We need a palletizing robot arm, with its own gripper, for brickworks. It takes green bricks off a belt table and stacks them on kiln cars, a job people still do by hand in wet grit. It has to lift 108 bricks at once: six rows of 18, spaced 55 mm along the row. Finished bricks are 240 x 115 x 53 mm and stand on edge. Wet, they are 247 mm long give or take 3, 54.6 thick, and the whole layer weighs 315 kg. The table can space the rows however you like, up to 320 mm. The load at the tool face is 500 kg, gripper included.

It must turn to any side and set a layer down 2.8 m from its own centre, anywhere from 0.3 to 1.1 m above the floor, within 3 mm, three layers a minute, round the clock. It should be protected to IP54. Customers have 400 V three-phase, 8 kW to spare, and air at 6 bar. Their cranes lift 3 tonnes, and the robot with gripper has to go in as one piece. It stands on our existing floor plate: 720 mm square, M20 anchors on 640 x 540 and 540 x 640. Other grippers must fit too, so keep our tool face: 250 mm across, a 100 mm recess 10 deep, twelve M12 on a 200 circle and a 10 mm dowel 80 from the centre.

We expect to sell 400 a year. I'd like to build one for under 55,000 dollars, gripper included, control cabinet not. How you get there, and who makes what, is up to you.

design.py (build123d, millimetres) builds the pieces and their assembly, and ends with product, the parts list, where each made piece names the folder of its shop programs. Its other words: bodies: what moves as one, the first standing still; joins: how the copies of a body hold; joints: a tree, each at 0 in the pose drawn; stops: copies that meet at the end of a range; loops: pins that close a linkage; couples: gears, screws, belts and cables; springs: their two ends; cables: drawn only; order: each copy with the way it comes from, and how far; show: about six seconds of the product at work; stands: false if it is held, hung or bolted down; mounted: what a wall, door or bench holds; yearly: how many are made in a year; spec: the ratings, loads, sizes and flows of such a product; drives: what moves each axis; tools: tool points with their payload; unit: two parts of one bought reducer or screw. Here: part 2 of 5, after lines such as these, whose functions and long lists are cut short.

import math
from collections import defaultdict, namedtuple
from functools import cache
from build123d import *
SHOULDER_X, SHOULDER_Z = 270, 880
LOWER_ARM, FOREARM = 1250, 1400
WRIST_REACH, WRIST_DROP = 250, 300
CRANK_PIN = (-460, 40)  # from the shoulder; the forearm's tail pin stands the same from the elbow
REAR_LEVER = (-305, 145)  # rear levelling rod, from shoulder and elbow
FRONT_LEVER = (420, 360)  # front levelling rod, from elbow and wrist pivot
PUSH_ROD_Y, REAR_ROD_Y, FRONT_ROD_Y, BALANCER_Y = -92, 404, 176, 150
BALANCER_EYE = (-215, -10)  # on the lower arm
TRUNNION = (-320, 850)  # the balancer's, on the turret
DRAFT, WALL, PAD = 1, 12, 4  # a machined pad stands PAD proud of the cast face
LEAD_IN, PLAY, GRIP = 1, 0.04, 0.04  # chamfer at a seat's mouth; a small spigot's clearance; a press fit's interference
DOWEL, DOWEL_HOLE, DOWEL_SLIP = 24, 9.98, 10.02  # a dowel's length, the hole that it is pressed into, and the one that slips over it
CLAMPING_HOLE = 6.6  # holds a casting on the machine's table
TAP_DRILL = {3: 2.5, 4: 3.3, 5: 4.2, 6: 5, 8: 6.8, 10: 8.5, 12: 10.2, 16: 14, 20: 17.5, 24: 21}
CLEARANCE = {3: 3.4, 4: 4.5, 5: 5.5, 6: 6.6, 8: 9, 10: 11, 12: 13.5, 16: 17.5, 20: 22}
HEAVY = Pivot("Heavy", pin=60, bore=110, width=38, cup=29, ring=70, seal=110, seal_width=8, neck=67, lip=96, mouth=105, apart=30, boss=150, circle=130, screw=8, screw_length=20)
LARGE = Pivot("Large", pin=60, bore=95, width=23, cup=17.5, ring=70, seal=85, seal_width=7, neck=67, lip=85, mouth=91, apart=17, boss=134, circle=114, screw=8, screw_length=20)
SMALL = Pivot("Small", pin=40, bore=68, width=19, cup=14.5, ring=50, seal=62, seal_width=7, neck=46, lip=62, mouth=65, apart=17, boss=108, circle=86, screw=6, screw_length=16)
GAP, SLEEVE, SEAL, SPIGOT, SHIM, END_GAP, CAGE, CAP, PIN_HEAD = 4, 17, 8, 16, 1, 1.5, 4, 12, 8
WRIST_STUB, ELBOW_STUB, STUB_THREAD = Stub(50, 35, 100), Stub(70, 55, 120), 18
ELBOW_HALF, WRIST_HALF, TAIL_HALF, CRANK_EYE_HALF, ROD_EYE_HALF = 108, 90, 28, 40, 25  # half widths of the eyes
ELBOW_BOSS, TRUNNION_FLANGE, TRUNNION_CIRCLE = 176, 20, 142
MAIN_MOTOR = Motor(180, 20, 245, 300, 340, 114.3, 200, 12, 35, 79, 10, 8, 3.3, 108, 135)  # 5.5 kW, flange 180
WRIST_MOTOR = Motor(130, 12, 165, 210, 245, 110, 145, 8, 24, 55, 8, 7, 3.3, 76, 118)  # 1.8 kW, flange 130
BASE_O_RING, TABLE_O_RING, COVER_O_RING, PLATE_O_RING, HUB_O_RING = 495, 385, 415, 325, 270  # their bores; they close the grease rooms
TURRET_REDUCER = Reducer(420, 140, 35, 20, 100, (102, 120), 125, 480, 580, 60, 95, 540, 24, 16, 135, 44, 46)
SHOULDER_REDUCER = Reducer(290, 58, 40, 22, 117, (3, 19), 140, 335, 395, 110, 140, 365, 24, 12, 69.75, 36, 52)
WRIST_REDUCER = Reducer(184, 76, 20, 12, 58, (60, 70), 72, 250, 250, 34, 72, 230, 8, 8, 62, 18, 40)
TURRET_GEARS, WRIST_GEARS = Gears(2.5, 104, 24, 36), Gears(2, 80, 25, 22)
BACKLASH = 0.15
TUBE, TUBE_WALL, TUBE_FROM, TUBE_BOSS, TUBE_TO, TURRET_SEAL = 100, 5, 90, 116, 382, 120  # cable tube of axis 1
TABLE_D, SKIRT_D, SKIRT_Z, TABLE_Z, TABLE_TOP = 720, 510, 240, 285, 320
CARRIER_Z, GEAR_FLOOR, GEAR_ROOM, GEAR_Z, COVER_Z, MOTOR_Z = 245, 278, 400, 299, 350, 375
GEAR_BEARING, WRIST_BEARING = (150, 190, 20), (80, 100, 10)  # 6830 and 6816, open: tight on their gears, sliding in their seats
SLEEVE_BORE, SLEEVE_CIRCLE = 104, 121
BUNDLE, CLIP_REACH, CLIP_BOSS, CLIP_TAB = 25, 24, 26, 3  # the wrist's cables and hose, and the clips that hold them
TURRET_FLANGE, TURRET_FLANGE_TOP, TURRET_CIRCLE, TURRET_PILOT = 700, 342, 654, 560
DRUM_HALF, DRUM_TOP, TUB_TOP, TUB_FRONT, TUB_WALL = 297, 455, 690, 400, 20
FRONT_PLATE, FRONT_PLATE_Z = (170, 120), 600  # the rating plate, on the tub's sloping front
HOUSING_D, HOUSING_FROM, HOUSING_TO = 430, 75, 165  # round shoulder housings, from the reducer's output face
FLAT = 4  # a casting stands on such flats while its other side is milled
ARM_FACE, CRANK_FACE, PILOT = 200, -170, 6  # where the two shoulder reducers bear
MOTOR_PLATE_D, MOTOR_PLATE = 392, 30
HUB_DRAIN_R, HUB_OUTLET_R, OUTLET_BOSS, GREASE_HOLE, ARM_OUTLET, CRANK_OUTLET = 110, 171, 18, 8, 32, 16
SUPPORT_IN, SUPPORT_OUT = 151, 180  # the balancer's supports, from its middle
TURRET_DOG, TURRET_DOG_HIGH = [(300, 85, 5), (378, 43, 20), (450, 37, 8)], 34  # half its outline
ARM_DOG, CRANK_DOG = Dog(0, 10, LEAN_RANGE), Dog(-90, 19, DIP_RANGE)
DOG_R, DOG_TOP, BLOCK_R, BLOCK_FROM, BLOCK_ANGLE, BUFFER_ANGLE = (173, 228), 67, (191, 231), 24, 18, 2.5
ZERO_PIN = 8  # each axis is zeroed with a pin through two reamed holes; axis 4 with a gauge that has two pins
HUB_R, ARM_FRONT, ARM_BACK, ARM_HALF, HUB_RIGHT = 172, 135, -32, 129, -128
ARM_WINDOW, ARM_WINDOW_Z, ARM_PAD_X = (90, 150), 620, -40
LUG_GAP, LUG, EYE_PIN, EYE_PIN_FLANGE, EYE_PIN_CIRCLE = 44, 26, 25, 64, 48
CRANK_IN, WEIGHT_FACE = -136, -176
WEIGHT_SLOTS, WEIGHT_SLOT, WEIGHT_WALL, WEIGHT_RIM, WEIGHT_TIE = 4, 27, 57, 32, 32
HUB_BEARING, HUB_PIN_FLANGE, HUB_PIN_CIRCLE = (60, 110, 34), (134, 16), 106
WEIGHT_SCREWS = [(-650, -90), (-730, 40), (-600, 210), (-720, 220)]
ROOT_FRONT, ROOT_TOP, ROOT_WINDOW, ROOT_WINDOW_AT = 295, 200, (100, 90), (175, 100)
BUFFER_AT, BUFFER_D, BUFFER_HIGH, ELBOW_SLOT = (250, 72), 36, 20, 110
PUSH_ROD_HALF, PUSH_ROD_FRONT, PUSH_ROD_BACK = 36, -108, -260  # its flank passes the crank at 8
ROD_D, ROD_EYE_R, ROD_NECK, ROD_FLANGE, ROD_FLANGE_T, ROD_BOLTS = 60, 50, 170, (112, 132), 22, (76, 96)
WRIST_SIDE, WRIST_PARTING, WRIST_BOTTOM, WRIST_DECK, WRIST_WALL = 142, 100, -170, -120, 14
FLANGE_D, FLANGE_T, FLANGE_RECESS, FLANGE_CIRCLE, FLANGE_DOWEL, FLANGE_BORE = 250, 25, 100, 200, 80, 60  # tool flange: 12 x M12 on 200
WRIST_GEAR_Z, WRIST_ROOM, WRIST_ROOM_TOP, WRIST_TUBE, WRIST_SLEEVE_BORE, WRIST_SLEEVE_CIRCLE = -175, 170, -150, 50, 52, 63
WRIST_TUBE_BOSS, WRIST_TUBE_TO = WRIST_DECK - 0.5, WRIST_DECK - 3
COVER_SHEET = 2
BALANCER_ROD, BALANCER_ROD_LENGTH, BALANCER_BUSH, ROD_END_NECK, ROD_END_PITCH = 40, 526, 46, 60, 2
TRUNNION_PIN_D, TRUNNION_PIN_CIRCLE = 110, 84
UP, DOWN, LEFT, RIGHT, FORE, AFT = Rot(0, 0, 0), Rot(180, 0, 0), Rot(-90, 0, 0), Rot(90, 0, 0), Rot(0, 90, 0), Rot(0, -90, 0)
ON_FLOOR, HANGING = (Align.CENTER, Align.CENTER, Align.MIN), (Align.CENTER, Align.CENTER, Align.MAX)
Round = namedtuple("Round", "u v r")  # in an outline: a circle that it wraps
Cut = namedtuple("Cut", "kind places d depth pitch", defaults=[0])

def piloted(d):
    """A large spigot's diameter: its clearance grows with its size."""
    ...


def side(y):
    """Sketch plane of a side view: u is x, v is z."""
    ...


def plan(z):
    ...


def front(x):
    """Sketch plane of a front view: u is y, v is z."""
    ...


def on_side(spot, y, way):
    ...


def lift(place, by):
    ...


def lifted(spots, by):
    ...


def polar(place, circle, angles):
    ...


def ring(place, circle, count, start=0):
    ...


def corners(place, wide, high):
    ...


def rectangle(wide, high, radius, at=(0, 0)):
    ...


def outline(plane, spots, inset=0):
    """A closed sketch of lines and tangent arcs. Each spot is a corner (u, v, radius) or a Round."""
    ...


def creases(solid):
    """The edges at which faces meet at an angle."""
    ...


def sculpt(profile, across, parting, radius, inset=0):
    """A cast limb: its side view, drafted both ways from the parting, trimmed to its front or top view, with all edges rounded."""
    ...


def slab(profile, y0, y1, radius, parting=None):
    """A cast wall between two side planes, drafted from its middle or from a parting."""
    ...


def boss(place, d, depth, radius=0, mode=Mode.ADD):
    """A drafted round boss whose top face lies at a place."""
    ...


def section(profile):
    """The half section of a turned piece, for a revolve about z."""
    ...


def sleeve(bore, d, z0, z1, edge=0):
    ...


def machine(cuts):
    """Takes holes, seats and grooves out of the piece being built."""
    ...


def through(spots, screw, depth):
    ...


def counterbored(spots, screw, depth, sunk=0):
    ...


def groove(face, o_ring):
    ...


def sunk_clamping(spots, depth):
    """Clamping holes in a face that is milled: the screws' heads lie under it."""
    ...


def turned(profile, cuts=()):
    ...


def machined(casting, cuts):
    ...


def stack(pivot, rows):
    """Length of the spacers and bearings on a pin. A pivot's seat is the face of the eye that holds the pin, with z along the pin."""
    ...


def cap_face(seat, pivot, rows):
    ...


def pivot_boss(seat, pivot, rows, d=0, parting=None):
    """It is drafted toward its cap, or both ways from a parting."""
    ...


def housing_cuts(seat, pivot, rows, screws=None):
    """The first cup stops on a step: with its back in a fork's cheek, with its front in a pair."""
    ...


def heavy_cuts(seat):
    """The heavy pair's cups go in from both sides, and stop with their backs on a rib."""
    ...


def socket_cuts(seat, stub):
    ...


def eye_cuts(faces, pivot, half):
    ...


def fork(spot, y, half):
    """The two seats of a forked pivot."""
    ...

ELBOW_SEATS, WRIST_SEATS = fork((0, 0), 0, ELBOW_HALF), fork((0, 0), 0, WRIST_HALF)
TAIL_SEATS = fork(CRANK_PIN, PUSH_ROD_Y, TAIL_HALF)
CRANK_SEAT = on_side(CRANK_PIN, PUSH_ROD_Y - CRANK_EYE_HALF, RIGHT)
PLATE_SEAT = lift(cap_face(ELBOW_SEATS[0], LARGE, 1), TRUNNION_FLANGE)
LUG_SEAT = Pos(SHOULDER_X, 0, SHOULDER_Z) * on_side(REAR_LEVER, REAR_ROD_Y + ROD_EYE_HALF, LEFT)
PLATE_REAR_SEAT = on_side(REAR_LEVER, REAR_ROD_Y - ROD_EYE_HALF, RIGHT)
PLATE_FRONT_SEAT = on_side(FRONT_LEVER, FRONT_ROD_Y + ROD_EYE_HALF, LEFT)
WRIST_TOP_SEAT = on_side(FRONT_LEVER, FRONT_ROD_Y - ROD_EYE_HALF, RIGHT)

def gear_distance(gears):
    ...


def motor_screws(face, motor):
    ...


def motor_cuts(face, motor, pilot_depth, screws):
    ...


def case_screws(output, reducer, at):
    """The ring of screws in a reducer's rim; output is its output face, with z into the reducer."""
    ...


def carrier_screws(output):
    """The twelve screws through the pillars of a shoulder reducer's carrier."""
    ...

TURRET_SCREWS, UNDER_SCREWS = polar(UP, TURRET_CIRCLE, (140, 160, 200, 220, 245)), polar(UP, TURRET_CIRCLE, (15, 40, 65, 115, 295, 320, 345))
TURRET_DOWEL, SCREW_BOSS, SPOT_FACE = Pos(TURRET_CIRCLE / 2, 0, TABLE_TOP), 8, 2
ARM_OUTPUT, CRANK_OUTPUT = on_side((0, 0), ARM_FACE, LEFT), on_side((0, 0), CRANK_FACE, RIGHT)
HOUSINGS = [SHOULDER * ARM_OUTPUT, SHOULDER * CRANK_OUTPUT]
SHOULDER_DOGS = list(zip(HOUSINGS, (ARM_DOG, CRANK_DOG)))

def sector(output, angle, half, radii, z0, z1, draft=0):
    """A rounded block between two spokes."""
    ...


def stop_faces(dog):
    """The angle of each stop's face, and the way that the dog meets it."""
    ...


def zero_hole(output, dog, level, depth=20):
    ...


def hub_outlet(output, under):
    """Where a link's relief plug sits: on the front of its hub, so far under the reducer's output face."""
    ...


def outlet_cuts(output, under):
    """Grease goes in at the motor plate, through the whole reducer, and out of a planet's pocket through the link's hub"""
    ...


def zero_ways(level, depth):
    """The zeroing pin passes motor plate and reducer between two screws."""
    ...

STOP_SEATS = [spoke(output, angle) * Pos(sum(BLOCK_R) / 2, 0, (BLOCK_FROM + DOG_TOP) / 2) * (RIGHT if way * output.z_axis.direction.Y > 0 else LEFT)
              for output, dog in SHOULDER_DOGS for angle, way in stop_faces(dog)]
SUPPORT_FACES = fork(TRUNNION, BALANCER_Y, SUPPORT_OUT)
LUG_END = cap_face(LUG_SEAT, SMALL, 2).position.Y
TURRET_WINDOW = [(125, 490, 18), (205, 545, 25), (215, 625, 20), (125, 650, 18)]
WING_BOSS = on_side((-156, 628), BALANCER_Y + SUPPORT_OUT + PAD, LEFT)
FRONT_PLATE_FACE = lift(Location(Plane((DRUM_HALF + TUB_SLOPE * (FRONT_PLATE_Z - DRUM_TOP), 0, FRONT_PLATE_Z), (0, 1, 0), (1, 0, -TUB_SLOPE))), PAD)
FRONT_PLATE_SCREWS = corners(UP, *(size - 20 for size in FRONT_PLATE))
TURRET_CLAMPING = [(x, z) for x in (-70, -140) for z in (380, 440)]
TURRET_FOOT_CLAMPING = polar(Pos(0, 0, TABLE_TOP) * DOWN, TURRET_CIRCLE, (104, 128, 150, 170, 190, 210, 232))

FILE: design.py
TURRET_CUTS = [
    Cut("seat", [Pos(0, 0, TABLE_TOP) * DOWN], TURRET_PILOT, PILOT + 2),
    through(lifted(TURRET_SCREWS, TURRET_FLANGE_TOP), 16, TURRET_FLANGE_TOP - TABLE_TOP),
    Cut("thread", [lift(spot, TABLE_TOP) * DOWN for spot in UNDER_SCREWS], 16, TURRET_FLANGE_TOP + SCREW_BOSS - TABLE_TOP),
    Cut("ream", [TURRET_DOWEL * DOWN], DOWEL_SLIP, DOWEL / 2 + 2),
    *(cut for output in HOUSINGS for cut in (
        Cut("bore", [lift(output, HOUSING_TO)], SHOULDER_REDUCER.rim + 3, HOUSING_TO - SHOULDER_REDUCER.rim_from),
        Cut("seat", [lift(output, SHOULDER_REDUCER.rim_from)], SHOULDER_REDUCER.body, SHOULDER_REDUCER.rim_from - HOUSING_FROM + 4),
        Cut("thread", case_screws(output, SHOULDER_REDUCER, SHOULDER_REDUCER.rim_from), 12, SHOULDER_REDUCER.rim_from - HOUSING_FROM))),
    *(zero_hole(output, dog, SHOULDER_REDUCER.rim_from, SHOULDER_REDUCER.rim_from - HOUSING_FROM + 1) for output, dog in SHOULDER_DOGS),
    Cut("tap", STOP_SEATS, 10, 22),
    Cut("tap", [FRONT_PLATE_FACE * spot for spot in FRONT_PLATE_SCREWS], 4, 9),
    *housing_cuts(LUG_SEAT, SMALL, 2),
    *(cut for face in SUPPORT_FACES for cut in (Cut("seat", [face], BALANCER_ROD, SUPPORT_OUT - SUPPORT_IN + 4),
                                                Cut("tap", ring(face, TRUNNION_PIN_CIRCLE, 4, 45), 8, 18))),
    Cut("drill", [on_side(spot, y, way) for spot in TURRET_CLAMPING for y, way in ((DRUM_HALF, LEFT), (-DRUM_HALF, RIGHT))], CLAMPING_HOLE, 72),
    *sunk_clamping(TURRET_FOOT_CLAMPING, TURRET_FLANGE_TOP - TABLE_TOP)]


def tub(inset, bottom, top):
    """Round at the drum, and square at the front where it carries the cheeks."""
    def level(z, nose, radius):
        return outline(plan(z), [(-DRUM_HALF, -DRUM_HALF, DRUM_HALF - 6), (nose, -DRUM_HALF, radius), (nose, DRUM_HALF, radius),
                                 (-DRUM_HALF, DRUM_HALF, DRUM_HALF - 6)], inset)

    with BuildPart() as body:
        loft([level(bottom, DRUM_HALF, DRUM_HALF - 6), level(DRUM_TOP, DRUM_HALF, DRUM_HALF - 6), level(top, TUB_FRONT, 45)], ruled=True)
    return body.part


@cache
def turret_casting():
    lug = LUG_SEAT.position
    cheek = [(-40, 420, 30), (130, 420, 60), (330, 560, 80), (TUB_FRONT + 12, TUB_TOP + 10, 150), Round(SHOULDER_X, SHOULDER_Z, HOUSING_D / 2 - 8),
             (50, 790, 40), (-40, 760, 30)]
    wing = [Round(*TRUNNION, 82), (-385, 690, 150), (-320, 600, 90), (-60, 590, 30), (80, 640, 30), (80, 945, 20), (-150, 960, 200)]
    with BuildPart() as turret:
        boss(Pos(0, 0, TURRET_FLANGE_TOP), TURRET_FLANGE, TURRET_FLANGE_TOP - TABLE_TOP)
        for spot in UNDER_SCREWS:
            boss(lift(spot, TURRET_FLANGE_TOP + SCREW_BOSS), 34, SCREW_BOSS)
        # the stop dog of axis 1
        extrude(outline(plan(TABLE_TOP + PAD), [*TURRET_DOG, *((x, -y, r) for x, y, r in TURRET_DOG[::-1])]), amount=TURRET_DOG_HIGH, taper=DRAFT)
        add(tub(0, TURRET_FLANGE_TOP - 2, TUB_TOP))
        extrude(outline(Plane(FRONT_PLATE_FACE), rectangle(*FRONT_PLATE, 6), -PAD), amount=-2 * PAD)
        for output, way in zip(HOUSINGS, (1, -1)):
            inner, outer = (abs(lift(output, by).position.Y) for by in (HOUSING_FROM + 6, HOUSING_TO - 26))
            across = [(way * y, z, r) for y, z, r in ((inner, 1200, 0), (outer, 1200, 0), (outer, TUB_TOP, 300), (DRUM_HALF - 8, 400, 0), (inner - 30, 400, 0),
                                                      (inner, TUB_TOP, 300))]
            add(sculpt(cheek, outline(front(0), across), way * (inner - 32), 8))
        # on the left: the balancer's wing, and the shelf, post and rib that carry the rear rod
        add(slab(wing, BALANCER_Y + SUPPORT_IN, BALANCER_Y + SUPPORT_OUT - PAD, 8))
        boss(WING_BOSS, 44, 3 * PAD)
        add(shelf())
        add(slab([Round(lug.X, lug.Z, SMALL.boss / 2 - 3), (-125, 800, 12), (12, 800, 12)], lug.Y + GAP + 4, lug.Y + 82, 10))
        pivot_boss(LUG_SEAT, SMALL, 2)
        add(rib())
        add(buttress())
        add(slab([Round(*TRUNNION, 70), (-415, 680, 60), (-340, 328, 10), (-282, 328, 10), (-252, 700, 100)], BALANCER_Y - SUPPORT_OUT + PAD,
                 BALANCER_Y - SUPPORT_IN, 8))
        for face in SUPPORT_FACES:
            boss(face * Rot(0, 0, 90), TRUNNION_PIN_D + 6, 2 * PAD)
        add(tub(TUB_WALL, TABLE_TOP - 1, TUB_TOP + 2), mode=Mode.SUBTRACT)
        # the buttress is hollow
        extrude(outline(front(-25), [(240, 455, 0), (318, 455, 15), (342, 650, 15), (240, 700, 0)]), amount=120, dir=(1, 0, 0), mode=Mode.SUBTRACT)
        for output, dog in SHOULDER_DOGS:
            boss(lift(output, HOUSING_TO), HOUSING_D, HOUSING_TO - HOUSING_FROM, 6)
            for angle, way in stop_faces(dog):
                add(sector(output, angle + way * BLOCK_ANGLE / 2, BLOCK_ANGLE / 2, BLOCK_R, BLOCK_FROM, HOUSING_FROM + 25))
        split(bisect_by=plan(SHOULDER_Z + HOUSING_D / 2 - FLAT), keep=Keep.BOTTOM)
        split(bisect_by=side(CRANK_FACE - HOUSING_TO), keep=Keep.BOTTOM)  # the flange ends level with the right housing
        extrude(outline(side(0), TURRET_WINDOW), amount=400, both=True, mode=Mode.SUBTRACT)  # the motor cables' windows
        extrude(outline(side(BALANCER_Y), [(-330, 660, 15), (-58, 660, 15), (-58, 696, 0), (-10, 696, 12), (-10, 830, 0), (-330, 830, 0)]),
                amount=SUPPORT_IN - 0.5, both=True, mode=Mode.SUBTRACT)  # room for the balancer to swing
        extrude(outline(side(CRANK_IN + 14), [(-340, 495, 0), (-150, 495, 60), (-45, TUB_TOP + 5, 0), (-340, TUB_TOP + 5, 0)]), amount=200, dir=(0, -1, 0),
                mode=Mode.SUBTRACT)  # and for the crank
    return turret.part


def shelf():
    with BuildPart() as plate:
        extrude(outline(plan(780), [(-240, 305, 10), (-240, 345, 30), (-128, LUG_END, 30), (16, LUG_END, 20), (16, 305, 10)]), amount=55)
        fillet(creases(plate.part), 8)
    return plate.part


def rib():
    with BuildPart() as web:
        extrude(outline(front(-50), [(280, 335, 9), (335, 335, 9), (385, 640, 300), (500, 800, 9), (280, 800, 9)]), amount=60, dir=(1, 0, 0))
        fillet(creases(web.part), 8)
    return web.part


def buttress():
    """The wide foot of the rib, with a niche between its two webs."""
    with BuildPart() as foot:
        extrude(outline(front(-45), [(255, 335, 9), (330, 335, 9), (368, 655, 20), (280, 700, 9)]), amount=160, dir=(1, 0, 0))
        fillet(creases(foot.part), 8)
        extrude(outline(side(DRUM_HALF + 3), [(14, TURRET_FLANGE_TOP + 2, 8), (92, TURRET_FLANGE_TOP + 2, 8), (92, 430, 12), (14, 430, 12)]), amount=80,
                dir=(0, 1, 0), mode=Mode.SUBTRACT)
    return foot.part


def make_turret():
    return machined(turret_casting(), TURRET_CUTS)


PLATE_TOP, PLATE_RECESS = MOTOR_PLATE - PAD, 3
PLATE_SPIGOT = SHOULDER_REDUCER.carrier + 20
PLATE_NIPPLES = ring(Pos(0, 0, PLATE_TOP), 270, 2)  # level with the axis, where the rear rod never passes; one of the two is plugged
PLATE_VENT = polar(Pos(0, 0, PLATE_TOP), 250, [270])  # on top: it lets the air out while the grease goes in
MOTOR_PLATE_CUTS = [
    *motor_cuts(Pos(0, 0, MOTOR_PLATE), MAIN_MOTOR, MOTOR_PLATE - PLATE_RECESS + 1,
                Cut("thread", motor_screws(Pos(0, 0, MOTOR_PLATE), MAIN_MOTOR), 12, MOTOR_PLATE - PLATE_RECESS)),
    groove(DOWN, PLATE_O_RING),
    zero_ways(PLATE_TOP, PLATE_TOP),
    *counterbored(case_screws(Pos(0, 0, PLATE_TOP), SHOULDER_REDUCER, 0), 12, PLATE_TOP),
    Cut("thread", PLATE_NIPPLES + PLATE_VENT, 8, PLATE_TOP)]


@cache
def motor_plate_casting():
    with BuildPart() as plate:
        spigot = piloted(PLATE_SPIGOT) / 2
        revolve(outline(Plane.XZ, [(0, PLATE_RECESS, 0), (spigot - 11, PLATE_RECESS, 3), (spigot - 10, -PAD, 0), (spigot, -PAD, 0), (spigot, 0, 0),
                                   (MOTOR_PLATE_D / 2 + 0.5, 0, 0), (MOTOR_PLATE_D / 2 + 0.6, PLATE_RECESS, 0), (MOTOR_PLATE_D / 2, PLATE_TOP, 2),
                                   (0, PLATE_TOP, 0)]), Axis.Z)
        with BuildSketch(plan(MOTOR_PLATE)):
            RectangleRounded(MAIN_MOTOR.frame + 4, MAIN_MOTOR.frame + 4, 18)
        extrude(amount=-PAD)
    return plate.part


def make_motor_plate():
    return machined(motor_plate_casting(), MOTOR_PLATE_CUTS)


# ================================================================ lower arm
ELBOW = Pos(0, 0, LOWER_ARM)
ARM_PROFILE = [Round(0, 0, HUB_R), (ARM_FRONT, 330, 900), (ARM_FRONT, 1040, 500), Round(0, LOWER_ARM, ELBOW_BOSS / 2 - 2), (ARM_BACK, 1120, 120),
               (ARM_BACK, 270, 260)]
ARM_CHEEK = ELBOW_HALF + stack(LARGE, 1) + SPIGOT - PAD
ARM_FRONT_VIEW = [(HUB_RIGHT, -300, 0), (ARM_FACE - PAD, -300, 0), (ARM_FACE - PAD, 185, 150), (152, 330, 500), (ARM_HALF, 500, 700), (ARM_HALF, 850, 900),
                  (ARM_CHEEK, 1110, 500), (ARM_CHEEK, 1400, 0),
                  (-ARM_CHEEK, 1400, 0), (-ARM_CHEEK, 1110, 500), (HUB_RIGHT, 850, 900)]
ARM_ROOM = [Round(0, 0, HUB_R - WALL - 2), (ARM_FRONT - WALL, 330, 900), (ARM_FRONT - WALL, 700, 60), (30, 1030, 20), (ARM_BACK + WALL, 1030, 20),
            (ARM_BACK + WALL, 270, 270)]
ARM_ROOM_FRONT_VIEW = [(HUB_RIGHT + WALL, -300, 0), (ARM_FACE - 46, -300, 0), (ARM_FACE - 46, 220, 150), (ARM_HALF - WALL, 480, 700),
                       (ARM_HALF - WALL, 1200, 0), (HUB_RIGHT + WALL, 1200, 0)]
ARM_SCOOP = [(170, 650, 0), (40, 1075, 60), (-80, 1125, 0), (-120, 1400, 0), (170, 1400, 0)]
ARM_COVER_FACE = Location(Plane((ARM_PAD_X, 0, ARM_WINDOW_Z), (0, -1, 0), (-1, 0, 0)))
COVER_RIM = 24
EYE_PIN_FACE = on_side(BALANCER_EYE, BALANCER_Y - LUG_GAP / 2 - LUG, RIGHT)
HUB_SEAT = on_side((0, 0), HUB_RIGHT, RIGHT)
ARM_CLAMPING, ARM_TAPPING = [(60, 400), (60, 460), (20, 760), (20, 820)], on_side((105, 980), 146, LEFT)  # the latter for a hose bracket
ARM_CLIP = Location(Plane((45, -CLIP_REACH, ARM_WINDOW_Z), (0, 1, 0), (-1, 0, 0)))


def cover_screws(window):
    return corners(UP, window[0] + COVER_RIM, window[1] + COVER_RIM)


LOWER_ARM_CUTS = [
    Cut("seat", [lift(ARM_OUTPUT, PILOT)], SHOULDER_REDUCER.carrier, PILOT),
    groove(ARM_OUTPUT, HUB_O_RING),
    Cut("tap", carrier_screws(ARM_OUTPUT), 16, 28),
    *outlet_cuts(ARM_OUTPUT, ARM_OUTLET),
    Cut("seat", [HUB_SEAT], HUB_BEARING[1] - GRIP, HUB_BEARING[2]),
    Cut("core", [lift(HUB_SEAT, -HUB_BEARING[2])], HUB_BEARING[1] - 14, WALL),
    Cut("tap", [ARM_CLIP], 6, 12),
    Cut("thread", [ARM_TAPPING], 10, ARM_TAPPING.position.Y - ELBOW_HALF - GAP),
    *housing_cuts(ELBOW * ELBOW_SEATS[0], LARGE, 1, Cut("tap", ring(cap_face(ELBOW * ELBOW_SEATS[0], LARGE, 1), TRUNNION_CIRCLE, 6), 12, 28)),
    *housing_cuts(ELBOW * ELBOW_SEATS[1], LARGE, 1),
    Cut("ream", [EYE_PIN_FACE], EYE_PIN, 2 * LUG + LUG_GAP + 2),
    Cut("thread", ring(EYE_PIN_FACE, EYE_PIN_CIRCLE, 2, 90), 6, LUG),
    zero_hole(ARM_OUTPUT, ARM_DOG, DOG_TOP),
    Cut("thread", [ARM_COVER_FACE * spot for spot in cover_screws(ARM_WINDOW)], 6, 24),
    Cut("drill", [on_side(spot, y, way) for spot in ARM_CLAMPING for y, way in ((150, LEFT), (-150, RIGHT))], CLAMPING_HOLE, 50)]


def window(face, size, depth):
    """A hand hole with a flat for its cover, raised or sunk."""
    with BuildSketch(Plane(face)) as pad:
        RectangleRounded(size[0] + 2 * COVER_RIM, size[1] + 2 * COVER_RIM, 14)
    extrude(pad.sketch, amount=-depth)
    extrude(pad.sketch, amount=PAD, taper=-10 * DRAFT, mode=Mode.SUBTRACT)
    with BuildSketch(Plane(face)) as hole:
        RectangleRounded(*size, 30)
    extrude(hole.sketch, amount=-depth - WALL, mode=Mode.SUBTRACT)


@cache
def lower_arm_casting():
    with BuildPart() as arm:
        add(sculpt(ARM_PROFILE, outline(front(0), ARM_FRONT_VIEW), 0, 18))
        boss(lift(ARM_OUTPUT, PILOT), SHOULDER_REDUCER.carrier + 16, 20)
        boss(hub_outlet(ARM_OUTPUT, ARM_OUTLET), OUTLET_BOSS, 2 * PAD)
        add(sector(ARM_OUTPUT, ARM_DOG.at, ARM_DOG.half, DOG_R, -25, DOG_TOP, DRAFT))
        for seat in ELBOW_SEATS:
            pivot_boss(ELBOW * seat, LARGE, 1, ELBOW_BOSS)
        for y in (BALANCER_Y - LUG_GAP / 2 - LUG, BALANCER_Y + LUG_GAP / 2):
            add(slab([Round(*BALANCER_EYE, 40), (-120, -90, 10), (-120, 80, 10)], y, y + LUG, 4))
        extrude(outline(side(0), ARM_SCOOP), amount=ELBOW_HALF + GAP, both=True, mode=Mode.SUBTRACT)  # the fork, scooped for the folded forearm
        add(sculpt(ARM_ROOM, outline(front(0), ARM_ROOM_FRONT_VIEW), 0, 10), mode=Mode.SUBTRACT)
        # the harness comes in through the hub's slot and leaves under the elbow
        extrude(outline(front(-120), [(-48, -250, 0), (48, -250, 0), (48, 100, 45), (-48, 100, 45)]), amount=350, dir=(1, 0, 0), mode=Mode.SUBTRACT)
        extrude(outline(plan(930), [(ARM_BACK + WALL + 4, -50, 20), (90, -50, 20), (90, 50, 20), (ARM_BACK + WALL + 4, 50, 20)]), amount=250,
                mode=Mode.SUBTRACT)
        boss(lift(HUB_SEAT, -HUB_BEARING[2] - 8) * DOWN, HUB_BEARING[1] + 36, HUB_BEARING[2])
        window(ARM_COVER_FACE, ARM_WINDOW, 14)
        boss(ARM_CLIP, CLIP_BOSS, ARM_FRONT - WALL / 2 - ARM_CLIP.position.X)
    return arm.part


def make_lower_arm():
    return machined(lower_arm_casting(), LOWER_ARM_CUTS)


# ================================================================ crank, counterweight and push rod
CRANK_PROFILE = [Round(0, 0, HUB_R - 4), (-240, 68, 80), (-450, 122, 80), (-560, 290, 50), (-770, 290, 50), (-790, 0, 80), (-670, -205, 50), (-420, -160, 300),
                 (-220, -105, 120)]
CRANK_CLAMPING, CRANK_PARTING = [(-290, 0), (-490, -110)], (WEIGHT_FACE + PAD + CRANK_IN) / 2
WEIGHT_HOLES = [on_side(spot, CRANK_IN, LEFT) for spot in WEIGHT_SCREWS]
HUB_PIN_FACE = lift(CRANK_OUTPUT, -HUB_PIN_FLANGE[1])
HUB_PIN_SCREWS = ring(Pos(0, 0, HUB_PIN_FLANGE[1] - 0.5), HUB_PIN_CIRCLE, 6)


def hub_pin():
    """Its flange lies sunk in the crank, on sealant; its journal floats in the bearing."""
    (d, thick), shoulder = HUB_PIN_FLANGE, HUB_PIN_FACE.position.Y - HUB_RIGHT + 2
    r, end = (HUB_BEARING[0] - PLAY / 2) / 2, shoulder - HUB_BEARING[2] - 4
    return [(0, end), (r, end, LEAD_IN), (r, shoulder), (LARGE.ring / 2, shoulder, LEAD_IN), (LARGE.ring / 2, 0), ((d - PLAY) / 2, 0, LEAD_IN),
            ((d - PLAY) / 2, thick - 0.5, 0.5), (0, thick - 0.5)], counterbored(HUB_PIN_SCREWS, 10, thick - 0.5, 10)


HUB_PIN = hub_pin()
CRANK_CUTS = [
    Cut("seat", [lift(CRANK_OUTPUT, PILOT)], SHOULDER_REDUCER.carrier, PILOT),
    groove(CRANK_OUTPUT, HUB_O_RING),
    Cut("thread", carrier_screws(CRANK_OUTPUT), 16, CRANK_IN - CRANK_FACE),
    *outlet_cuts(CRANK_OUTPUT, CRANK_OUTLET),
    Cut("seat", [CRANK_OUTPUT], *HUB_PIN_FLANGE),
    Cut("core", [HUB_PIN_FACE], LARGE.ring + 5, CRANK_IN - CRANK_FACE - HUB_PIN_FLANGE[1]),
    Cut("thread", ring(HUB_PIN_FACE, HUB_PIN_CIRCLE, 6), 10, CRANK_IN - CRANK_FACE - HUB_PIN_FLANGE[1]),
    zero_hole(CRANK_OUTPUT, CRANK_DOG, DOG_TOP),
    *heavy_cuts(CRANK_SEAT),
    *counterbored(WEIGHT_HOLES, 20, CRANK_IN - WEIGHT_FACE),
    Cut("drill", [on_side(spot, CRANK_IN, LEFT) for spot in CRANK_CLAMPING], CLAMPING_HOLE, CRANK_IN - WEIGHT_FACE)]
WEIGHT_PAD = [(-570, 180, 20), (-585, 262, 20), (-755, 262, 20), (-768, 10, 40), (-662, -132, 20), (-612, -105, 20), (-625, 60, 60)]

@cache
def crank_casting():
    with BuildPart() as crank:
        add(slab(CRANK_PROFILE, WEIGHT_FACE + PAD, CRANK_IN, 8))
        boss(lift(CRANK_OUTPUT, PILOT), SHOULDER_REDUCER.carrier + 22, 2 * PAD)
        boss(hub_outlet(CRANK_OUTPUT, CRANK_OUTLET), OUTLET_BOSS, 2 * PAD)
        extrude(outline(side(WEIGHT_FACE), WEIGHT_PAD), amount=2 * PAD, dir=(0, 1, 0))
        # a rib ties the pin's boss to the hub, and is pocketed between its flanges
        add(slab([(-185, -52, 12), (-185, 58, 12), Round(*CRANK_PIN, 62), (-440, -62, 40)], -220, CRANK_PARTING, 8, CRANK_PARTING))
        extrude(outline(side(WEIGHT_FACE + PAD - 3), [(-215, -26, 14), (-215, 32, 14), (-375, 62, 14), (-375, -34, 14)]), amount=60, dir=(0, -1, 0),
                taper=-2 * DRAFT, mode=Mode.SUBTRACT)
        add(sector(CRANK_OUTPUT, CRANK_DOG.at, CRANK_DOG.half, DOG_R, -2 * PAD, DOG_TOP, DRAFT))
        pivot_boss(CRANK_SEAT * Rot(0, 0, 180), HEAVY, 2)
    return crank.part


def make_hub_pin():
    return turned(*HUB_PIN)


def make_crank():
    return machined(crank_casting(), CRANK_CUTS)


# Top, shoulder, back and foot at four depths: the back rounds off to keep the turret's sweep small.
WEIGHT_SIDE = WEIGHT_FACE - PAD
WEIGHT_END = WEIGHT_FACE - WEIGHT_WALL - WEIGHT_SLOTS * (WEIGHT_SLOT + WEIGHT_WALL)
WEIGHT_SECTIONS = {WEIGHT_SIDE: (435, -835, -970, -168), -310: (420, -825, -952, -168), -445: (365, -785, -890, -176), WEIGHT_END: (260, -710, -780, -190)}
WEIGHT_CLAMPING = [(-695, -35), (-640, 130), (-715, 130)]  # under the crank; here bars of sand tie the slots' cores together
WEIGHT_EYES = [Pos(x, y, z) for x in (-620, -750) for y, z in ((-288, 426), (-372, 403))]  # for lifting eyes
WEIGHT_CUTS = [Cut("tap", lifted(WEIGHT_HOLES, WEIGHT_FACE - CRANK_IN), 20, 42), Cut("tap", WEIGHT_EYES, 16, 40),
               Cut("core", [on_side(spot, WEIGHT_FACE, LEFT) for spot in WEIGHT_CLAMPING], WEIGHT_TIE, WEIGHT_FACE - WEIGHT_END - WEIGHT_WALL),
               Cut("drill", [on_side(spot, WEIGHT_END, RIGHT) for spot in WEIGHT_CLAMPING], CLAMPING_HOLE, WEIGHT_WALL + 2)]


def weight_section(y, rim=0):
    """With a rim it is the section of the slots, which run out at the foot."""
    top, shoulder, back, low = WEIGHT_SECTIONS[y]
    foot = [(back + 8, -340, 60), (-505, -340, 60)] if rim else [(back + 8, low, 30), (-622, -232, 30), (-596, 30, 100), (-505, 200, 60)]
    return outline(side(y), [(-505, top, 35 + rim / 2), (shoulder, top, 40 + rim / 2), (back, top * 0.15, 260), *foot],
                   rim + (WEIGHT_SIDE - y) * math.tan(math.radians(DRAFT)))


@cache
def counterweight_casting():
    with BuildPart() as slots:
        loft([weight_section(y, WEIGHT_RIM) for y in WEIGHT_SECTIONS])
        with Locations(*(Location(side(WEIGHT_FACE - WEIGHT_WALL / 2 - k * (WEIGHT_SLOT + WEIGHT_WALL))) for k in range(WEIGHT_SLOTS + 1))):
            Box(2000, 2000, WEIGHT_WALL, mode=Mode.SUBTRACT)
    with BuildPart() as weight:
        loft([weight_section(y) for y in WEIGHT_SECTIONS])
        fillet(weight.faces().sort_by(Axis.Y)[0].edges(), 16)
        extrude(outline(side(WEIGHT_FACE), WEIGHT_PAD), amount=PAD, dir=(0, -1, 0))
        add(slots.part, mode=Mode.SUBTRACT)
    return weight.part


def make_counterweight():
    return machined(counterweight_casting(), WEIGHT_CUTS)


PUSH_ROD_PROFILE = [Round(0, 0, 62), (PUSH_ROD_FRONT, 340, 400), (PUSH_ROD_FRONT, 900, 400), Round(0, LOWER_ARM, 58), (PUSH_ROD_BACK, 1010, 330),
                    (PUSH_ROD_BACK, 280, 330)]
PUSH_ROD_ROOM = [(-100, 200, 12), (PUSH_ROD_FRONT - WALL, 345, 200), (PUSH_ROD_FRONT - WALL, 900, 400), (-85, 1050, 12), (-190, 1050, 12),
                 (PUSH_ROD_BACK + WALL, 960, 200), (PUSH_ROD_BACK + WALL, 320, 200), (-180, 200, 12)]
PUSH_ROD_EYES = [*fork((0, 0), 0, CRANK_EYE_HALF), *fork((0, LOWER_ARM), 0, TAIL_HALF)]
PUSH_ROD_CLAMPING, PUSH_ROD_CORE_HOLES = [(-215, 620), (-150, 950)], (400, 640, 880)
PUSH_ROD_CUTS = [
    *eye_cuts(PUSH_ROD_EYES[:2], LARGE, CRANK_EYE_HALF), *eye_cuts(PUSH_ROD_EYES[2:], LARGE, TAIL_HALF),
    Cut("drill", [face for spot in PUSH_ROD_CLAMPING for face in fork(spot, 0, PUSH_ROD_HALF)], CLAMPING_HOLE, WALL + 2)]


@cache
def push_rod_casting():
    widths = [(PUSH_ROD_HALF, -100, 0), (PUSH_ROD_HALF, 1070, 100), (TAIL_HALF - 3, 1150, 100), (TAIL_HALF - 3, 1400, 0)]
    with BuildPart() as rod:
        add(sculpt(PUSH_ROD_PROFILE, outline(front(0), [*widths, *((-y, z, r) for y, z, r in widths[::-1])]), 0, 12))
        for eye in PUSH_ROD_EYES:
            boss(eye, LARGE.ring + 12, 2 * PAD)
        add(slab(PUSH_ROD_ROOM, WALL - PUSH_ROD_HALF, PUSH_ROD_HALF - WALL, 8), mode=Mode.SUBTRACT)
        machine([Cut("bore", [Pos(PUSH_ROD_BACK - 2, 0, z) * AFT for z in PUSH_ROD_CORE_HOLES], 36, 2 * WALL)])
    return rod.part


def make_push_rod():
    return machined(push_rod_casting(), PUSH_ROD_CUTS)


# ================================================================ forearm
WRIST_PIVOT = Pos(FOREARM, 0, 0)
ROOT_SIDE, TAIL_SIDE, BEAM_END = ELBOW_HALF - PAD, TAIL_HALF + stack(LARGE, 1) + SPIGOT - PAD, WRIST_HALF - PAD
ROOT_PROFILE = [Round(*CRANK_PIN, LARGE.boss / 2 - 2), (-130, 30, 70), Round(0, 0, 84), (100, 0, 40), (ROOT_FRONT, 0, 20), (ROOT_FRONT, ROOT_TOP, 20),
                (-130, ROOT_TOP, 400)]
ROOT_PLAN = [(400, ROOT_SIDE, 0), (-100, ROOT_SIDE, 150), (-320, PUSH_ROD_Y + TAIL_SIDE, 150), (-600, PUSH_ROD_Y + TAIL_SIDE, 0),
             (-600, PUSH_ROD_Y - TAIL_SIDE, 0), (-330, PUSH_ROD_Y - TAIL_SIDE, 200), (-150, -ROOT_SIDE, 200), (400, -ROOT_SIDE, 0)]
BEAM_PROFILE = [(170, 25, 40), (640, 25, 600), (800, -18, 500), (1150, -36, 900), Round(FOREARM, 0, 66), (1100, 95, 2000), (470, 168, 900), (170, 168, 40)]
BEAM_WIDTHS = [(100, 90, 0), (1080, 72, 500), (1290, BEAM_END, 300), (1500, BEAM_END, 0)]
BEAM_PLAN = [*BEAM_WIDTHS, *((x, -y, r) for x, y, r in BEAM_WIDTHS[::-1])]
ROOT_ROOM = [(-278, 28, 15), (-60, 70, 80), (60, 70, 40), (110, 16, 20), (ROOT_FRONT - 25, 16, 15), (ROOT_FRONT - 25, ROOT_TOP - 14, 15),
             (-125, ROOT_TOP - 14, 380), (-278, 141, 15)]
ROOT_ROOM_PLAN = [(400, ROOT_SIDE - 14, 0), (-95, ROOT_SIDE - 14, 130), (-300, -20, 0), (-300, -144, 0), (-150, 14 - ROOT_SIDE, 150), (400, 14 - ROOT_SIDE, 0)]
ROOT_COVER_FACE = on_side(ROOT_WINDOW_AT, COVER_SHEET - ROOT_SIDE, RIGHT)  # the cover lies flush, so that its screws pass the lower arm's fork
BUFFER_SEATS = [Pos(BUFFER_AT[0], way * BUFFER_AT[1], -PAD) * DOWN for way in (-1, 1)]
FOREARM_CLAMPING, FOREARM_PARTING = [(-40, 150), (500, 100), (980, 50)], -45
FOREARM_CLIP = Location(Plane((ROOT_WINDOW_AT[0], BUNDLE / 2 + CLIP_TAB, ROOT_WINDOW_AT[1] + 15), (0, 0, -1), (0, -1, 0)))
FOREARM_CUTS = [
    *(cut for seat in ELBOW_SEATS for cut in socket_cuts(seat, ELBOW_STUB)),
    *(cut for seat in WRIST_SEATS for cut in socket_cuts(WRIST_PIVOT * seat, WRIST_STUB)),
    *(cut for seat in TAIL_SEATS for cut in housing_cuts(seat, LARGE, 1)),
    Cut("thread", [ROOT_COVER_FACE * spot for spot in cover_screws(ROOT_WINDOW)], 6, 24),
    Cut("thread", BUFFER_SEATS, 10, 26),
    Cut("tap", [FOREARM_CLIP], 6, 12),
    Cut("drill", [on_side(spot, y, way) for spot in FOREARM_CLAMPING for y, way in ((ELBOW_HALF, LEFT), (-ELBOW_HALF, RIGHT))], CLAMPING_HOLE, 55)]


@cache
def forearm_casting():
    slot = ELBOW_SLOT / 2
    with BuildPart() as arm:
        add(sculpt(ROOT_PROFILE, outline(plan(0), ROOT_PLAN), FOREARM_PARTING, 14))
        add(sculpt(BEAM_PROFILE, outline(plan(0), BEAM_PLAN), FOREARM_PARTING, 22))
        for seat in (*ELBOW_SEATS, *(WRIST_PIVOT * seat for seat in WRIST_SEATS)):
            boss(seat, LARGE.ring + 12, 2 * PAD)
        for seat in TAIL_SEATS:
            pivot_boss(seat, LARGE, 1)
        for seat in BUFFER_SEATS:
            boss(seat, BUFFER_D, 3 * PAD)
        extrude(outline(plan(-100), [(-600, PUSH_ROD_Y - TAIL_HALF - GAP, 0), (-300, PUSH_ROD_Y - TAIL_HALF - GAP, 20),
                                     (-300, PUSH_ROD_Y + TAIL_HALF + GAP, 20), (-600, PUSH_ROD_Y + TAIL_HALF + GAP, 0)]),
                amount=300, mode=Mode.SUBTRACT)  # the tail's fork
        add(sculpt(ROOT_ROOM, outline(plan(0), ROOT_ROOM_PLAN), -40, 8), mode=Mode.SUBTRACT)
        add(sculpt([*BEAM_PROFILE[:4], (FOREARM - 60, -52, 30), (FOREARM - 60, 70, 30), *BEAM_PROFILE[5:]],
                   outline(plan(0), [(x, y - math.copysign(WALL, y), r) for x, y, r in BEAM_PLAN]), 0, 10, WALL), mode=Mode.SUBTRACT)
        # the harness comes in between the elbow's stub pins and leaves between those of the wrist
        extrude(outline(plan(-100), [(-70, -slot, 20), (130, -slot, 20), (130, slot, 20), (-70, slot, 20)]), amount=200, mode=Mode.SUBTRACT)
        for seat in ELBOW_SEATS:
            boss(lift(seat, -ELBOW_STUB.socket - STUB_THREAD) * DOWN, ELBOW_STUB.d + 36, 2 * WALL)
        slot = WRIST_HALF - WRIST_STUB.socket - STUB_THREAD
        extrude(outline(plan(-100), [(FOREARM - 100, -slot, 25), (FOREARM + 100, -slot, 0), (FOREARM + 100, slot, 0), (FOREARM - 100, slot, 25)]), amount=200,
                mode=Mode.SUBTRACT)
        window(ROOT_COVER_FACE, ROOT_WINDOW, 12)
        boss(FOREARM_CLIP, CLIP_BOSS, ROOT_SIDE - WALL / 2 - FOREARM_CLIP.position.Y)
    return arm.part


def make_forearm():
    return machined(forearm_casting(), FOREARM_CUTS)


# ================================================================ elbow plate and levelling rods
PLATE_IN, PLATE_PARTING, PLATE_OUT = 211, 226, 266
PLATE_PROFILE = [Round(0, 0, LARGE.boss / 2 - 3), (190, 85, 500), Round(*FRONT_LEVER, SMALL.boss / 2 - 2), Round(*REAR_LEVER, SMALL.boss / 2 - 2),
                 (-120, 10, 200)]
PLATE_PLAN = [(520, PLATE_IN, 8), (520, PLATE_OUT, 8), (-60, PLATE_OUT, 70), (-190, REAR_ROD_Y - 34, 70), (-400, REAR_ROD_Y - 34, 8),
              (-400, REAR_ROD_Y - 100, 8), (-205, REAR_ROD_Y - 100, 70), (-80, PLATE_IN, 70)]
PLATE_POCKET = [(-25, 85, 34), (110, 70, 60), (385, 345, 27), (-25, 228, 34)]
PLATE_PANEL, PANEL_DEEP, PLATE_EYE = [(-85, 75, 14), (-85, 232, 14), (-228, 192, 14), (-228, 92, 14)], 5, on_side((72, 205), PLATE_OUT, LEFT)
PLATE_CLAMPING = [(130, 200), (30, 140)]
ELBOW_PLATE_CUTS = [
    *housing_cuts(PLATE_SEAT, LARGE, 2), *housing_cuts(PLATE_FRONT_SEAT, SMALL, 2), *housing_cuts(PLATE_REAR_SEAT, SMALL, 2),
    Cut("tap", [PLATE_EYE], 12, 22),  # for a lifting eye
    Cut("drill", [on_side(spot, PLATE_OUT, LEFT) for spot in PLATE_CLAMPING], CLAMPING_HOLE, PLATE_OUT - PLATE_IN)]


@cache
def elbow_plate_casting():
    with BuildPart() as plate:
        add(sculpt(PLATE_PROFILE, outline(plan(0), PLATE_PLAN), PLATE_PARTING, 10))
        for y, way, depth in ((PLATE_OUT, -1, 22), (PLATE_IN, 1, PLATE_PARTING - PLATE_IN - 1)):
            loft([outline(side(y - way), PLATE_POCKET), outline(side(y + way * depth), PLATE_POCKET, depth)], mode=Mode.SUBTRACT)
        with BuildPart(mode=Mode.PRIVATE) as sunk:  # the cranked arm's face lies low between two rims
            extrude(outline(side(REAR_ROD_Y), PLATE_PANEL), amount=REAR_ROD_Y - PLATE_IN, dir=(0, -1, 0), taper=2 * DRAFT)
            extrude(outline(plan(0), PLATE_PLAN, PANEL_DEEP), amount=400, both=True, mode=Mode.SUBTRACT)
        add(sunk.solids().sort_by(Axis.Y)[-1], mode=Mode.SUBTRACT)
        boss(PLATE_EYE, 36, 24)
        for seat, pivot in ((PLATE_SEAT, LARGE), (PLATE_FRONT_SEAT, SMALL), (PLATE_REAR_SEAT, SMALL)):
            pivot_boss(seat, pivot, 2, parting=PLATE_PARTING)
    return plate.part


def make_elbow_plate():
    return machined(elbow_plate_casting(), ELBOW_PLATE_CUTS)


def rod_eye():
    """The flat eye of a levelling rod, with its neck; the rod runs along x."""
    with BuildPart() as eye:
        for face in fork((0, 0), 0, ROD_EYE_HALF - 3):
            boss(face, 2 * ROD_EYE_R - 1, ROD_EYE_HALF - 3)
        fillet(creases(eye.part), 6)
        for x, half_wide, half_high in ((20, ROD_EYE_HALF - 4, ROD_EYE_R - 10), (ROD_NECK, ROD_D / 2, ROD_D / 2)):
            with BuildSketch(front(x)):
                Ellipse(half_wide, half_high) if half_wide != half_high else Circle(half_wide)
        loft()
        for face in fork((0, 0), 0, ROD_EYE_HALF):
            boss(face, 2 * ROD_EYE_R - 20, 2 * PAD)
    return eye.part


def rod_eyes(x):
    return fork((x, 0), 0, ROD_EYE_HALF)


REAR_ROD_CLAMPING = (80, LOWER_ARM - 80)
REAR_ROD_CUTS = [*(cut for x in (0, LOWER_ARM) for cut in eye_cuts(rod_eyes(x), SMALL, ROD_EYE_HALF)),
                 Cut("drill", [Pos(x, ROD_D / 2, 0) * LEFT for x in REAR_ROD_CLAMPING], CLAMPING_HOLE, ROD_D)]
ROD_JOINT = Location(Plane((FOREARM / 2, 0, 0), (0, 1, 0), (1, 0, 0)))
ROD_DOWELS = [ROD_JOINT * Pos(0, way * ROD_BOLTS[1] / 2, 0) for way in (-1, 1)]
FRONT_ROD_CUTS = [*eye_cuts(rod_eyes(0), SMALL, ROD_EYE_HALF), through(corners(ROD_JOINT, *ROD_BOLTS), 12, ROD_FLANGE_T),
                  Cut("ream", ROD_DOWELS, DOWEL_HOLE, ROD_FLANGE_T)]


@cache
def rear_rod_casting():
    with BuildPart() as rod:
        add(rod_eye())
        with BuildSketch(front(ROD_NECK)):
            Circle(ROD_D / 2)
        extrude(amount=LOWER_ARM - 2 * ROD_NECK)
        add(Pos(LOWER_ARM, 0, 0) * Rot(0, 180, 0) * rod_eye())
    return rod.part


def make_rear_rod():
    return machined(rear_rod_casting(), REAR_ROD_CUTS)


@cache
def front_rod_casting():
    with BuildPart() as rod:
        with BuildSketch(front(ROD_NECK)):
            Circle(ROD_D / 2)
        extrude(amount=FOREARM / 2 - ROD_NECK)
        with BuildSketch(Plane(ROD_JOINT)):
            RectangleRounded(*ROD_FLANGE, 18)
        extrude(amount=-ROD_FLANGE_T)
        fillet(rod.edges().filter_by(GeomType.CIRCLE).filter_by(lambda edge: edge.is_closed).sort_by(Axis.X)[-1], 8)
        add(rod_eye())
    return rod.part


def make_front_rod_half():
    return machined(front_rod_casting(), FRONT_ROD_CUTS)


# ================================================================ wrist
FLANGE_AXIS = Pos(WRIST_REACH, 0, 0)
WRIST_OUTPUT = FLANGE_AXIS * Pos(0, 0, FLANGE_T - WRIST_DROP)
NECK_FACE = lift(WRIST_OUTPUT, WRIST_REDUCER.length) * DOWN
WRIST_ROOF = FLANGE_AXIS * Pos(0, 0, WRIST_ROOM_TOP) * DOWN
NECK_PILOT = WRIST_REDUCER.carrier + 20
WRIST_MOTOR_FACE = FLANGE_AXIS * Rot(0, 0, -90) * Pos(gear_distance(WRIST_GEARS), 0, WRIST_DECK)
WRIST_PROFILE = [Round(0, 0, LARGE.boss / 2 + 1), (110, WRIST_BOTTOM, 40), (385, WRIST_BOTTOM, 28), (385, 10, 80), (432, 120, 80), (432, 270, 200),
                 Round(*FRONT_LEVER, SMALL.boss / 2 - 1), (325, 300, 80), (85, 80, 120)]
WRIST_FRONT_VIEW = [(WRIST_SIDE, -300, 0), (WRIST_SIDE, 500, 0), (68, 500, 0), (68, 295, 80), (-WRIST_SIDE, 78, 30), (-WRIST_SIDE, -300, 0)]
WRIST_BAY = [(85, 200, 0), (85, WRIST_DECK - PAD, 45), (385 - WRIST_WALL, WRIST_DECK - PAD, 15), (385 - WRIST_WALL, 14, 90), (432 - WRIST_WALL, 124, 70),
             (432 - WRIST_WALL, 285, 20), (300, 300, 0)]
WRIST_CLAMPING, WRIST_DECK_CLAMPING = [(190, 90), (275, 145), (350, 215)], [(135, -95), (135, 95), (122, -45), (122, 45), (345, -105)]  # the latter drain the bay
WRIST_PADS = [WRIST_CLAMPING[1], (175, -90)]
WRIST_NIPPLES = [FLANGE_AXIS * Pos(way * 50, 40, WRIST_DECK - PAD) for way in (-1, 1)]
WRIST_CUTS = [
    *(cut for seat in WRIST_SEATS for cut in housing_cuts(seat, LARGE, 1)), *housing_cuts(WRIST_TOP_SEAT, SMALL, 2),
    Cut("seat", [NECK_FACE], NECK_PILOT, PAD),
    Cut("bore", [lift(NECK_FACE, -PAD)], WRIST_ROOM, WRIST_ROOM_TOP - NECK_FACE.position.Z - PAD),
    Cut("seat", [WRIST_ROOF], WRIST_BEARING[1] + PLAY / 2, WRIST_BEARING[2]),
    Cut("bore", [lift(WRIST_ROOF, -WRIST_BEARING[2])], WRIST_BEARING[1] - 6, 1),
    Cut("seat", [lift(WRIST_ROOF, -WRIST_BEARING[2] - 1)], WRIST_TUBE, WRIST_TUBE_TO - WRIST_ROOM_TOP - WRIST_BEARING[2] - 1),
    Cut("ream", [lift(NECK_FACE, -16) * Pos(WRIST_REDUCER.rim / 2 + 0.5, 0, 0) * FORE], ZERO_PIN, 12),
    Cut("tap", case_screws(WRIST_OUTPUT * DOWN, WRIST_REDUCER, -WRIST_REDUCER.length), 8, 15),
    *motor_cuts(WRIST_MOTOR_FACE, WRIST_MOTOR, 8, Cut("tap", motor_screws(WRIST_MOTOR_FACE, WRIST_MOTOR), 8, 16)),
    Cut("core", [lift(WRIST_MOTOR_FACE, -8)], 62, 60),
    Cut("thread", WRIST_NIPPLES, 8, WRIST_DECK - PAD - WRIST_ROOM_TOP + 4),
    Cut("drill", [on_side(spot, WRIST_SIDE + PAD, LEFT) for spot in WRIST_CLAMPING], CLAMPING_HOLE, 2 * WRIST_WALL),
    Cut("drill", [Pos(*spot, WRIST_DECK) for spot in WRIST_DECK_CLAMPING], CLAMPING_HOLE, WRIST_DECK - WRIST_BOTTOM + PAD)]


@cache
def wrist_casting():
    with BuildPart() as wrist:
        add(sculpt(WRIST_PROFILE, outline(front(0), WRIST_FRONT_VIEW), WRIST_PARTING, 20))
        # the bay for the motor is open upward and to the right; the fork takes the forearm
        extrude(outline(side(WRIST_SIDE - WRIST_WALL), WRIST_BAY), amount=400, dir=(0, -1, 0), mode=Mode.SUBTRACT)
        extrude(outline(front(300), [(-200, WRIST_DECK + 10, 0), (-135, WRIST_DECK + 10, 30), (62, 290, 0), (-200, 290, 0)]), amount=200, dir=(1, 0, 0),
                mode=Mode.SUBTRACT)
        extrude(outline(side(0), [(-120, -110, 0), (60, -110, 30), (110, -60, 30), (110, 200, 0), (-120, 200, 0)]), amount=WRIST_HALF + GAP, both=True,
                mode=Mode.SUBTRACT)
        for seat in WRIST_SEATS:
            pivot_boss(seat, LARGE, 1)
        pivot_boss(WRIST_TOP_SEAT, SMALL, 2, parting=WRIST_PARTING)
        split(bisect_by=plan(FRONT_LEVER[1] + SMALL.boss / 2 - FLAT / 2), keep=Keep.BOTTOM)
        with BuildSketch(*(Plane(on_side(spot, WRIST_SIDE - 2, LEFT)) for spot in WRIST_PADS)):  # for hose brackets
            RectangleRounded(50, 70, 12)
        extrude(amount=6, taper=20)
        boss(NECK_FACE, WRIST_REDUCER.rim, 45)
        with BuildSketch(Plane(WRIST_MOTOR_FACE)):
            RectangleRounded(WRIST_MOTOR.frame + 6, WRIST_MOTOR.frame + 6, 16)
        extrude(amount=-78)
        boss(lift(FLANGE_AXIS, WRIST_TUBE_BOSS), WRIST_TUBE + 20, PAD)
        with Locations(FLANGE_AXIS * Pos(0, 0, WRIST_DECK)):
            Cylinder(WRIST_TUBE / 2 - 3, 100, align=HANGING, mode=Mode.SUBTRACT)
    return wrist.part


def make_wrist():
    return machined(wrist_casting(), WRIST_CUTS)


# ================================================================ gears and cable tubes; tool flange
def tip_radius(gears, teeth):
    return gears.module * (teeth + 2) / 2


def toothed(gears, teeth):
    """Involute teeth of 20 degrees, one of them along x."""
    pitch = gears.module * teeth / 2
    base, tip, root = pitch * math.cos(math.radians(20)), tip_radius(gears, teeth) + 0.3, pitch - 1.25 * gears.module

    def flank(r, way, tooth):
        pressure = math.acos(min(base / r, 1))
        half = (math.pi * gears.module / 2 - BACKLASH) / (2 * pitch) + math.tan(math.radians(20)) - math.radians(20) - math.tan(pressure) + pressure
        angle = math.tau * tooth / teeth + way * half
        return r * math.cos(angle), r * math.sin(angle)

    foot = max(base, root)
    with BuildSketch() as wheel:
        with BuildLine():
            for k in range(teeth):
                for way in (-1, 1):
                    ThreePointArc(*(flank(r, way, k) for r in (foot, (foot + tip) / 2, tip)))
                    if root < foot:
                        Line(flank(root, way, k), flank(foot, way, k))
                Line(flank(tip, -1, k), flank(tip, 1, k))
                Line(flank(root, 1, k), flank(root, -1, k + 1))
        make_face()
    return wheel.sketch


def gear(gears, teeth, profile, cuts, motor=None):
    """A turned blank with its teeth; a pinion has the keyway for its motor's shaft."""
    with BuildPart() as wheel:
        revolve(section(profile), Axis.Z)
        extrude(toothed(gears, teeth), amount=100, both=True, mode=Mode.INTERSECT)
        machine(cuts)
        if motor:
            Box(motor.shaft / 2 + motor.keyway, motor.key, 200, align=(Align.MIN, Align.CENTER, Align.CENTER), mode=Mode.SUBTRACT)
    return wheel.part


def pinion(gears, motor, length):
    """Its teeth stand at the shaft's end, and its hub reaches back to the shaft's shoulder."""
    tip, hub = tip_radius(gears, gears.pinion), tip_radius(gears, gears.pinion) - 2.5 * gears.module
    return [(motor.shaft / 2, 0, 0.5), (tip, 0), (tip, gears.face + 4), (hub, gears.face + 4), (hub, length), (motor.shaft / 2, length, 0.5)], []


SHAFT_SHOULDER, PINION_WASHER = 8, 4  # the motor shaft's shoulder, under its flange
GEAR_HUB, GEAR_WEB = GEAR_BEARING[0] + GRIP / 2, 50
GEAR_HUB_FOOT, GEAR_HUB_TOP = GEAR_FLOOR - GEAR_BEARING[2] - GEAR_Z, COVER_Z - PILOT + GEAR_BEARING[2] - GEAR_Z
GEAR_SCREWS, WRIST_GEAR_SCREWS = ring(Pos(0, 0, GEAR_WEB), SLEEVE_CIRCLE, 8), ring(Pos(0, 0, WRIST_GEARS.face), WRIST_SLEEVE_CIRCLE, 6)
TURRET_WHEEL = [(SLEEVE_BORE / 2, PAD), (TURRET_REDUCER.bore / 2 - 1, PAD), (TURRET_REDUCER.bore / 2 - 1, GEAR_HUB_FOOT + 1, LEAD_IN),
                (GEAR_HUB / 2, GEAR_HUB_FOOT + 1, LEAD_IN), (GEAR_HUB / 2, GEAR_FLOOR - GEAR_Z), (GEAR_BEARING[0] / 2 + 5, GEAR_FLOOR - GEAR_Z),
                (GEAR_BEARING[0] / 2 + 5, 0),
                (tip_radius(TURRET_GEARS, TURRET_GEARS.wheel), 0), (tip_radius(TURRET_GEARS, TURRET_GEARS.wheel), TURRET_GEARS.face),
                (GEAR_BEARING[0] / 2 + 5, TURRET_GEARS.face), (GEAR_BEARING[0] / 2 + 5, GEAR_HUB_TOP - GEAR_BEARING[2]),
                (GEAR_HUB / 2, GEAR_HUB_TOP - GEAR_BEARING[2]),
                (GEAR_HUB / 2, GEAR_HUB_TOP - 1, LEAD_IN), (SLEEVE_CIRCLE / 2 + 7, GEAR_HUB_TOP - 1), (SLEEVE_CIRCLE / 2 + 7, GEAR_WEB),
                (SLEEVE_BORE / 2, GEAR_WEB)], [through(GEAR_SCREWS, 6, GEAR_WEB - PAD)]
WRIST_HUB, WRIST_HUB_TOP = WRIST_BEARING[0] + GRIP / 2, WRIST_ROOM_TOP + WRIST_BEARING[2] - WRIST_GEAR_Z
WRIST_WHEEL = [(WRIST_SLEEVE_BORE / 2, PAD), (WRIST_REDUCER.bore / 2 - 1, PAD), (WRIST_REDUCER.bore / 2 - 1, 0, 0.5),
               (tip_radius(WRIST_GEARS, WRIST_GEARS.wheel), 0),
               (tip_radius(WRIST_GEARS, WRIST_GEARS.wheel), WRIST_GEARS.face), (WRIST_BEARING[0] / 2 + 3, WRIST_GEARS.face),
               (WRIST_BEARING[0] / 2 + 3, WRIST_ROOM_TOP - WRIST_GEAR_Z), (WRIST_HUB / 2, WRIST_ROOM_TOP - WRIST_GEAR_Z), (WRIST_HUB / 2, WRIST_HUB_TOP, 0.5),
               (WRIST_SLEEVE_CIRCLE / 2 + 5, WRIST_HUB_TOP), (WRIST_SLEEVE_CIRCLE / 2 + 5, WRIST_GEARS.face),
               (WRIST_SLEEVE_BORE / 2, WRIST_GEARS.face)], [through(WRIST_GEAR_SCREWS, 5, WRIST_GEARS.face - PAD)]
TURRET_PINION, WRIST_PINION = (pinion(gears, motor, motor.reach + 1 - SHAFT_SHOULDER)
                               for gears, motor in ((TURRET_GEARS, MAIN_MOTOR), (WRIST_GEARS, WRIST_MOTOR)))
TURRET_PINION_WASHER, WRIST_PINION_WASHER = (sleeve(CLEARANCE[8], 44, 0, PINION_WASHER), []), (sleeve(CLEARANCE[6], 32, 0, PINION_WASHER), [])
WRIST_TUBE_FROM, WRIST_SEAL, WRIST_SEAL_Z = FLANGE_T - WRIST_DROP - 12, 65, 15
# Each cable tube is ground in one setting and pressed into its seat, so that it runs true at its seal; its ends have a lead-in for the lip.
TURRET_TUBE, WRIST_TUBE_SHAPE = (([(d / 2 - wall, 0), (d / 2 + 0.75 * GRIP, 0, 1.5), (d / 2 + 0.75 * GRIP, length, 1.5), (d / 2 - wall, length)], [])
                                 for d, wall, length in ((TUBE, TUBE_WALL, TUBE_TO - TUBE_FROM), (WRIST_TUBE, 3, WRIST_TUBE_TO - WRIST_TUBE_FROM)))
FLANGE_SCREWS = polar(DOWN, 150, [turn + step for turn in (30, 150, 270) for step in (-22, 0, 22)])
FLANGE_HOLES, FLANGE_DOWEL_HOLE, FLANGE_CLAMPING = ring(DOWN, FLANGE_CIRCLE, 12), polar(DOWN, 2 * FLANGE_DOWEL, [90]), ring(DOWN, 222, 2, 15)
# Grease goes in at the wrist's deck, down through gears and reducer into a sump in the flange, and out at its rim
FLANGE_SUMP, FLANGE_SUMP_Z, FLANGE_DRAIN_R, FLANGE_OUTLET_Z, FLANGE_OUTLET_WAY = 126, FLANGE_T - 2, 57, 16, Rot(0, 0, -75)
FLANGE_OUTLET = FLANGE_OUTLET_WAY * Pos(FLANGE_D / 2, 0, FLANGE_OUTLET_Z) * FORE
FLANGE_OUTLET_CUTS = [Cut("cone", [FLANGE_OUTLET_WAY * Pos(FLANGE_DRAIN_R, 0, FLANGE_SUMP_Z)], GREASE_HOLE, FLANGE_SUMP_Z - FLANGE_OUTLET_Z),
                      Cut("cone", [FLANGE_OUTLET], TAP_DRILL[8], FLANGE_D / 2 - FLANGE_DRAIN_R), Cut("tap", [FLANGE_OUTLET], 8, 12)]
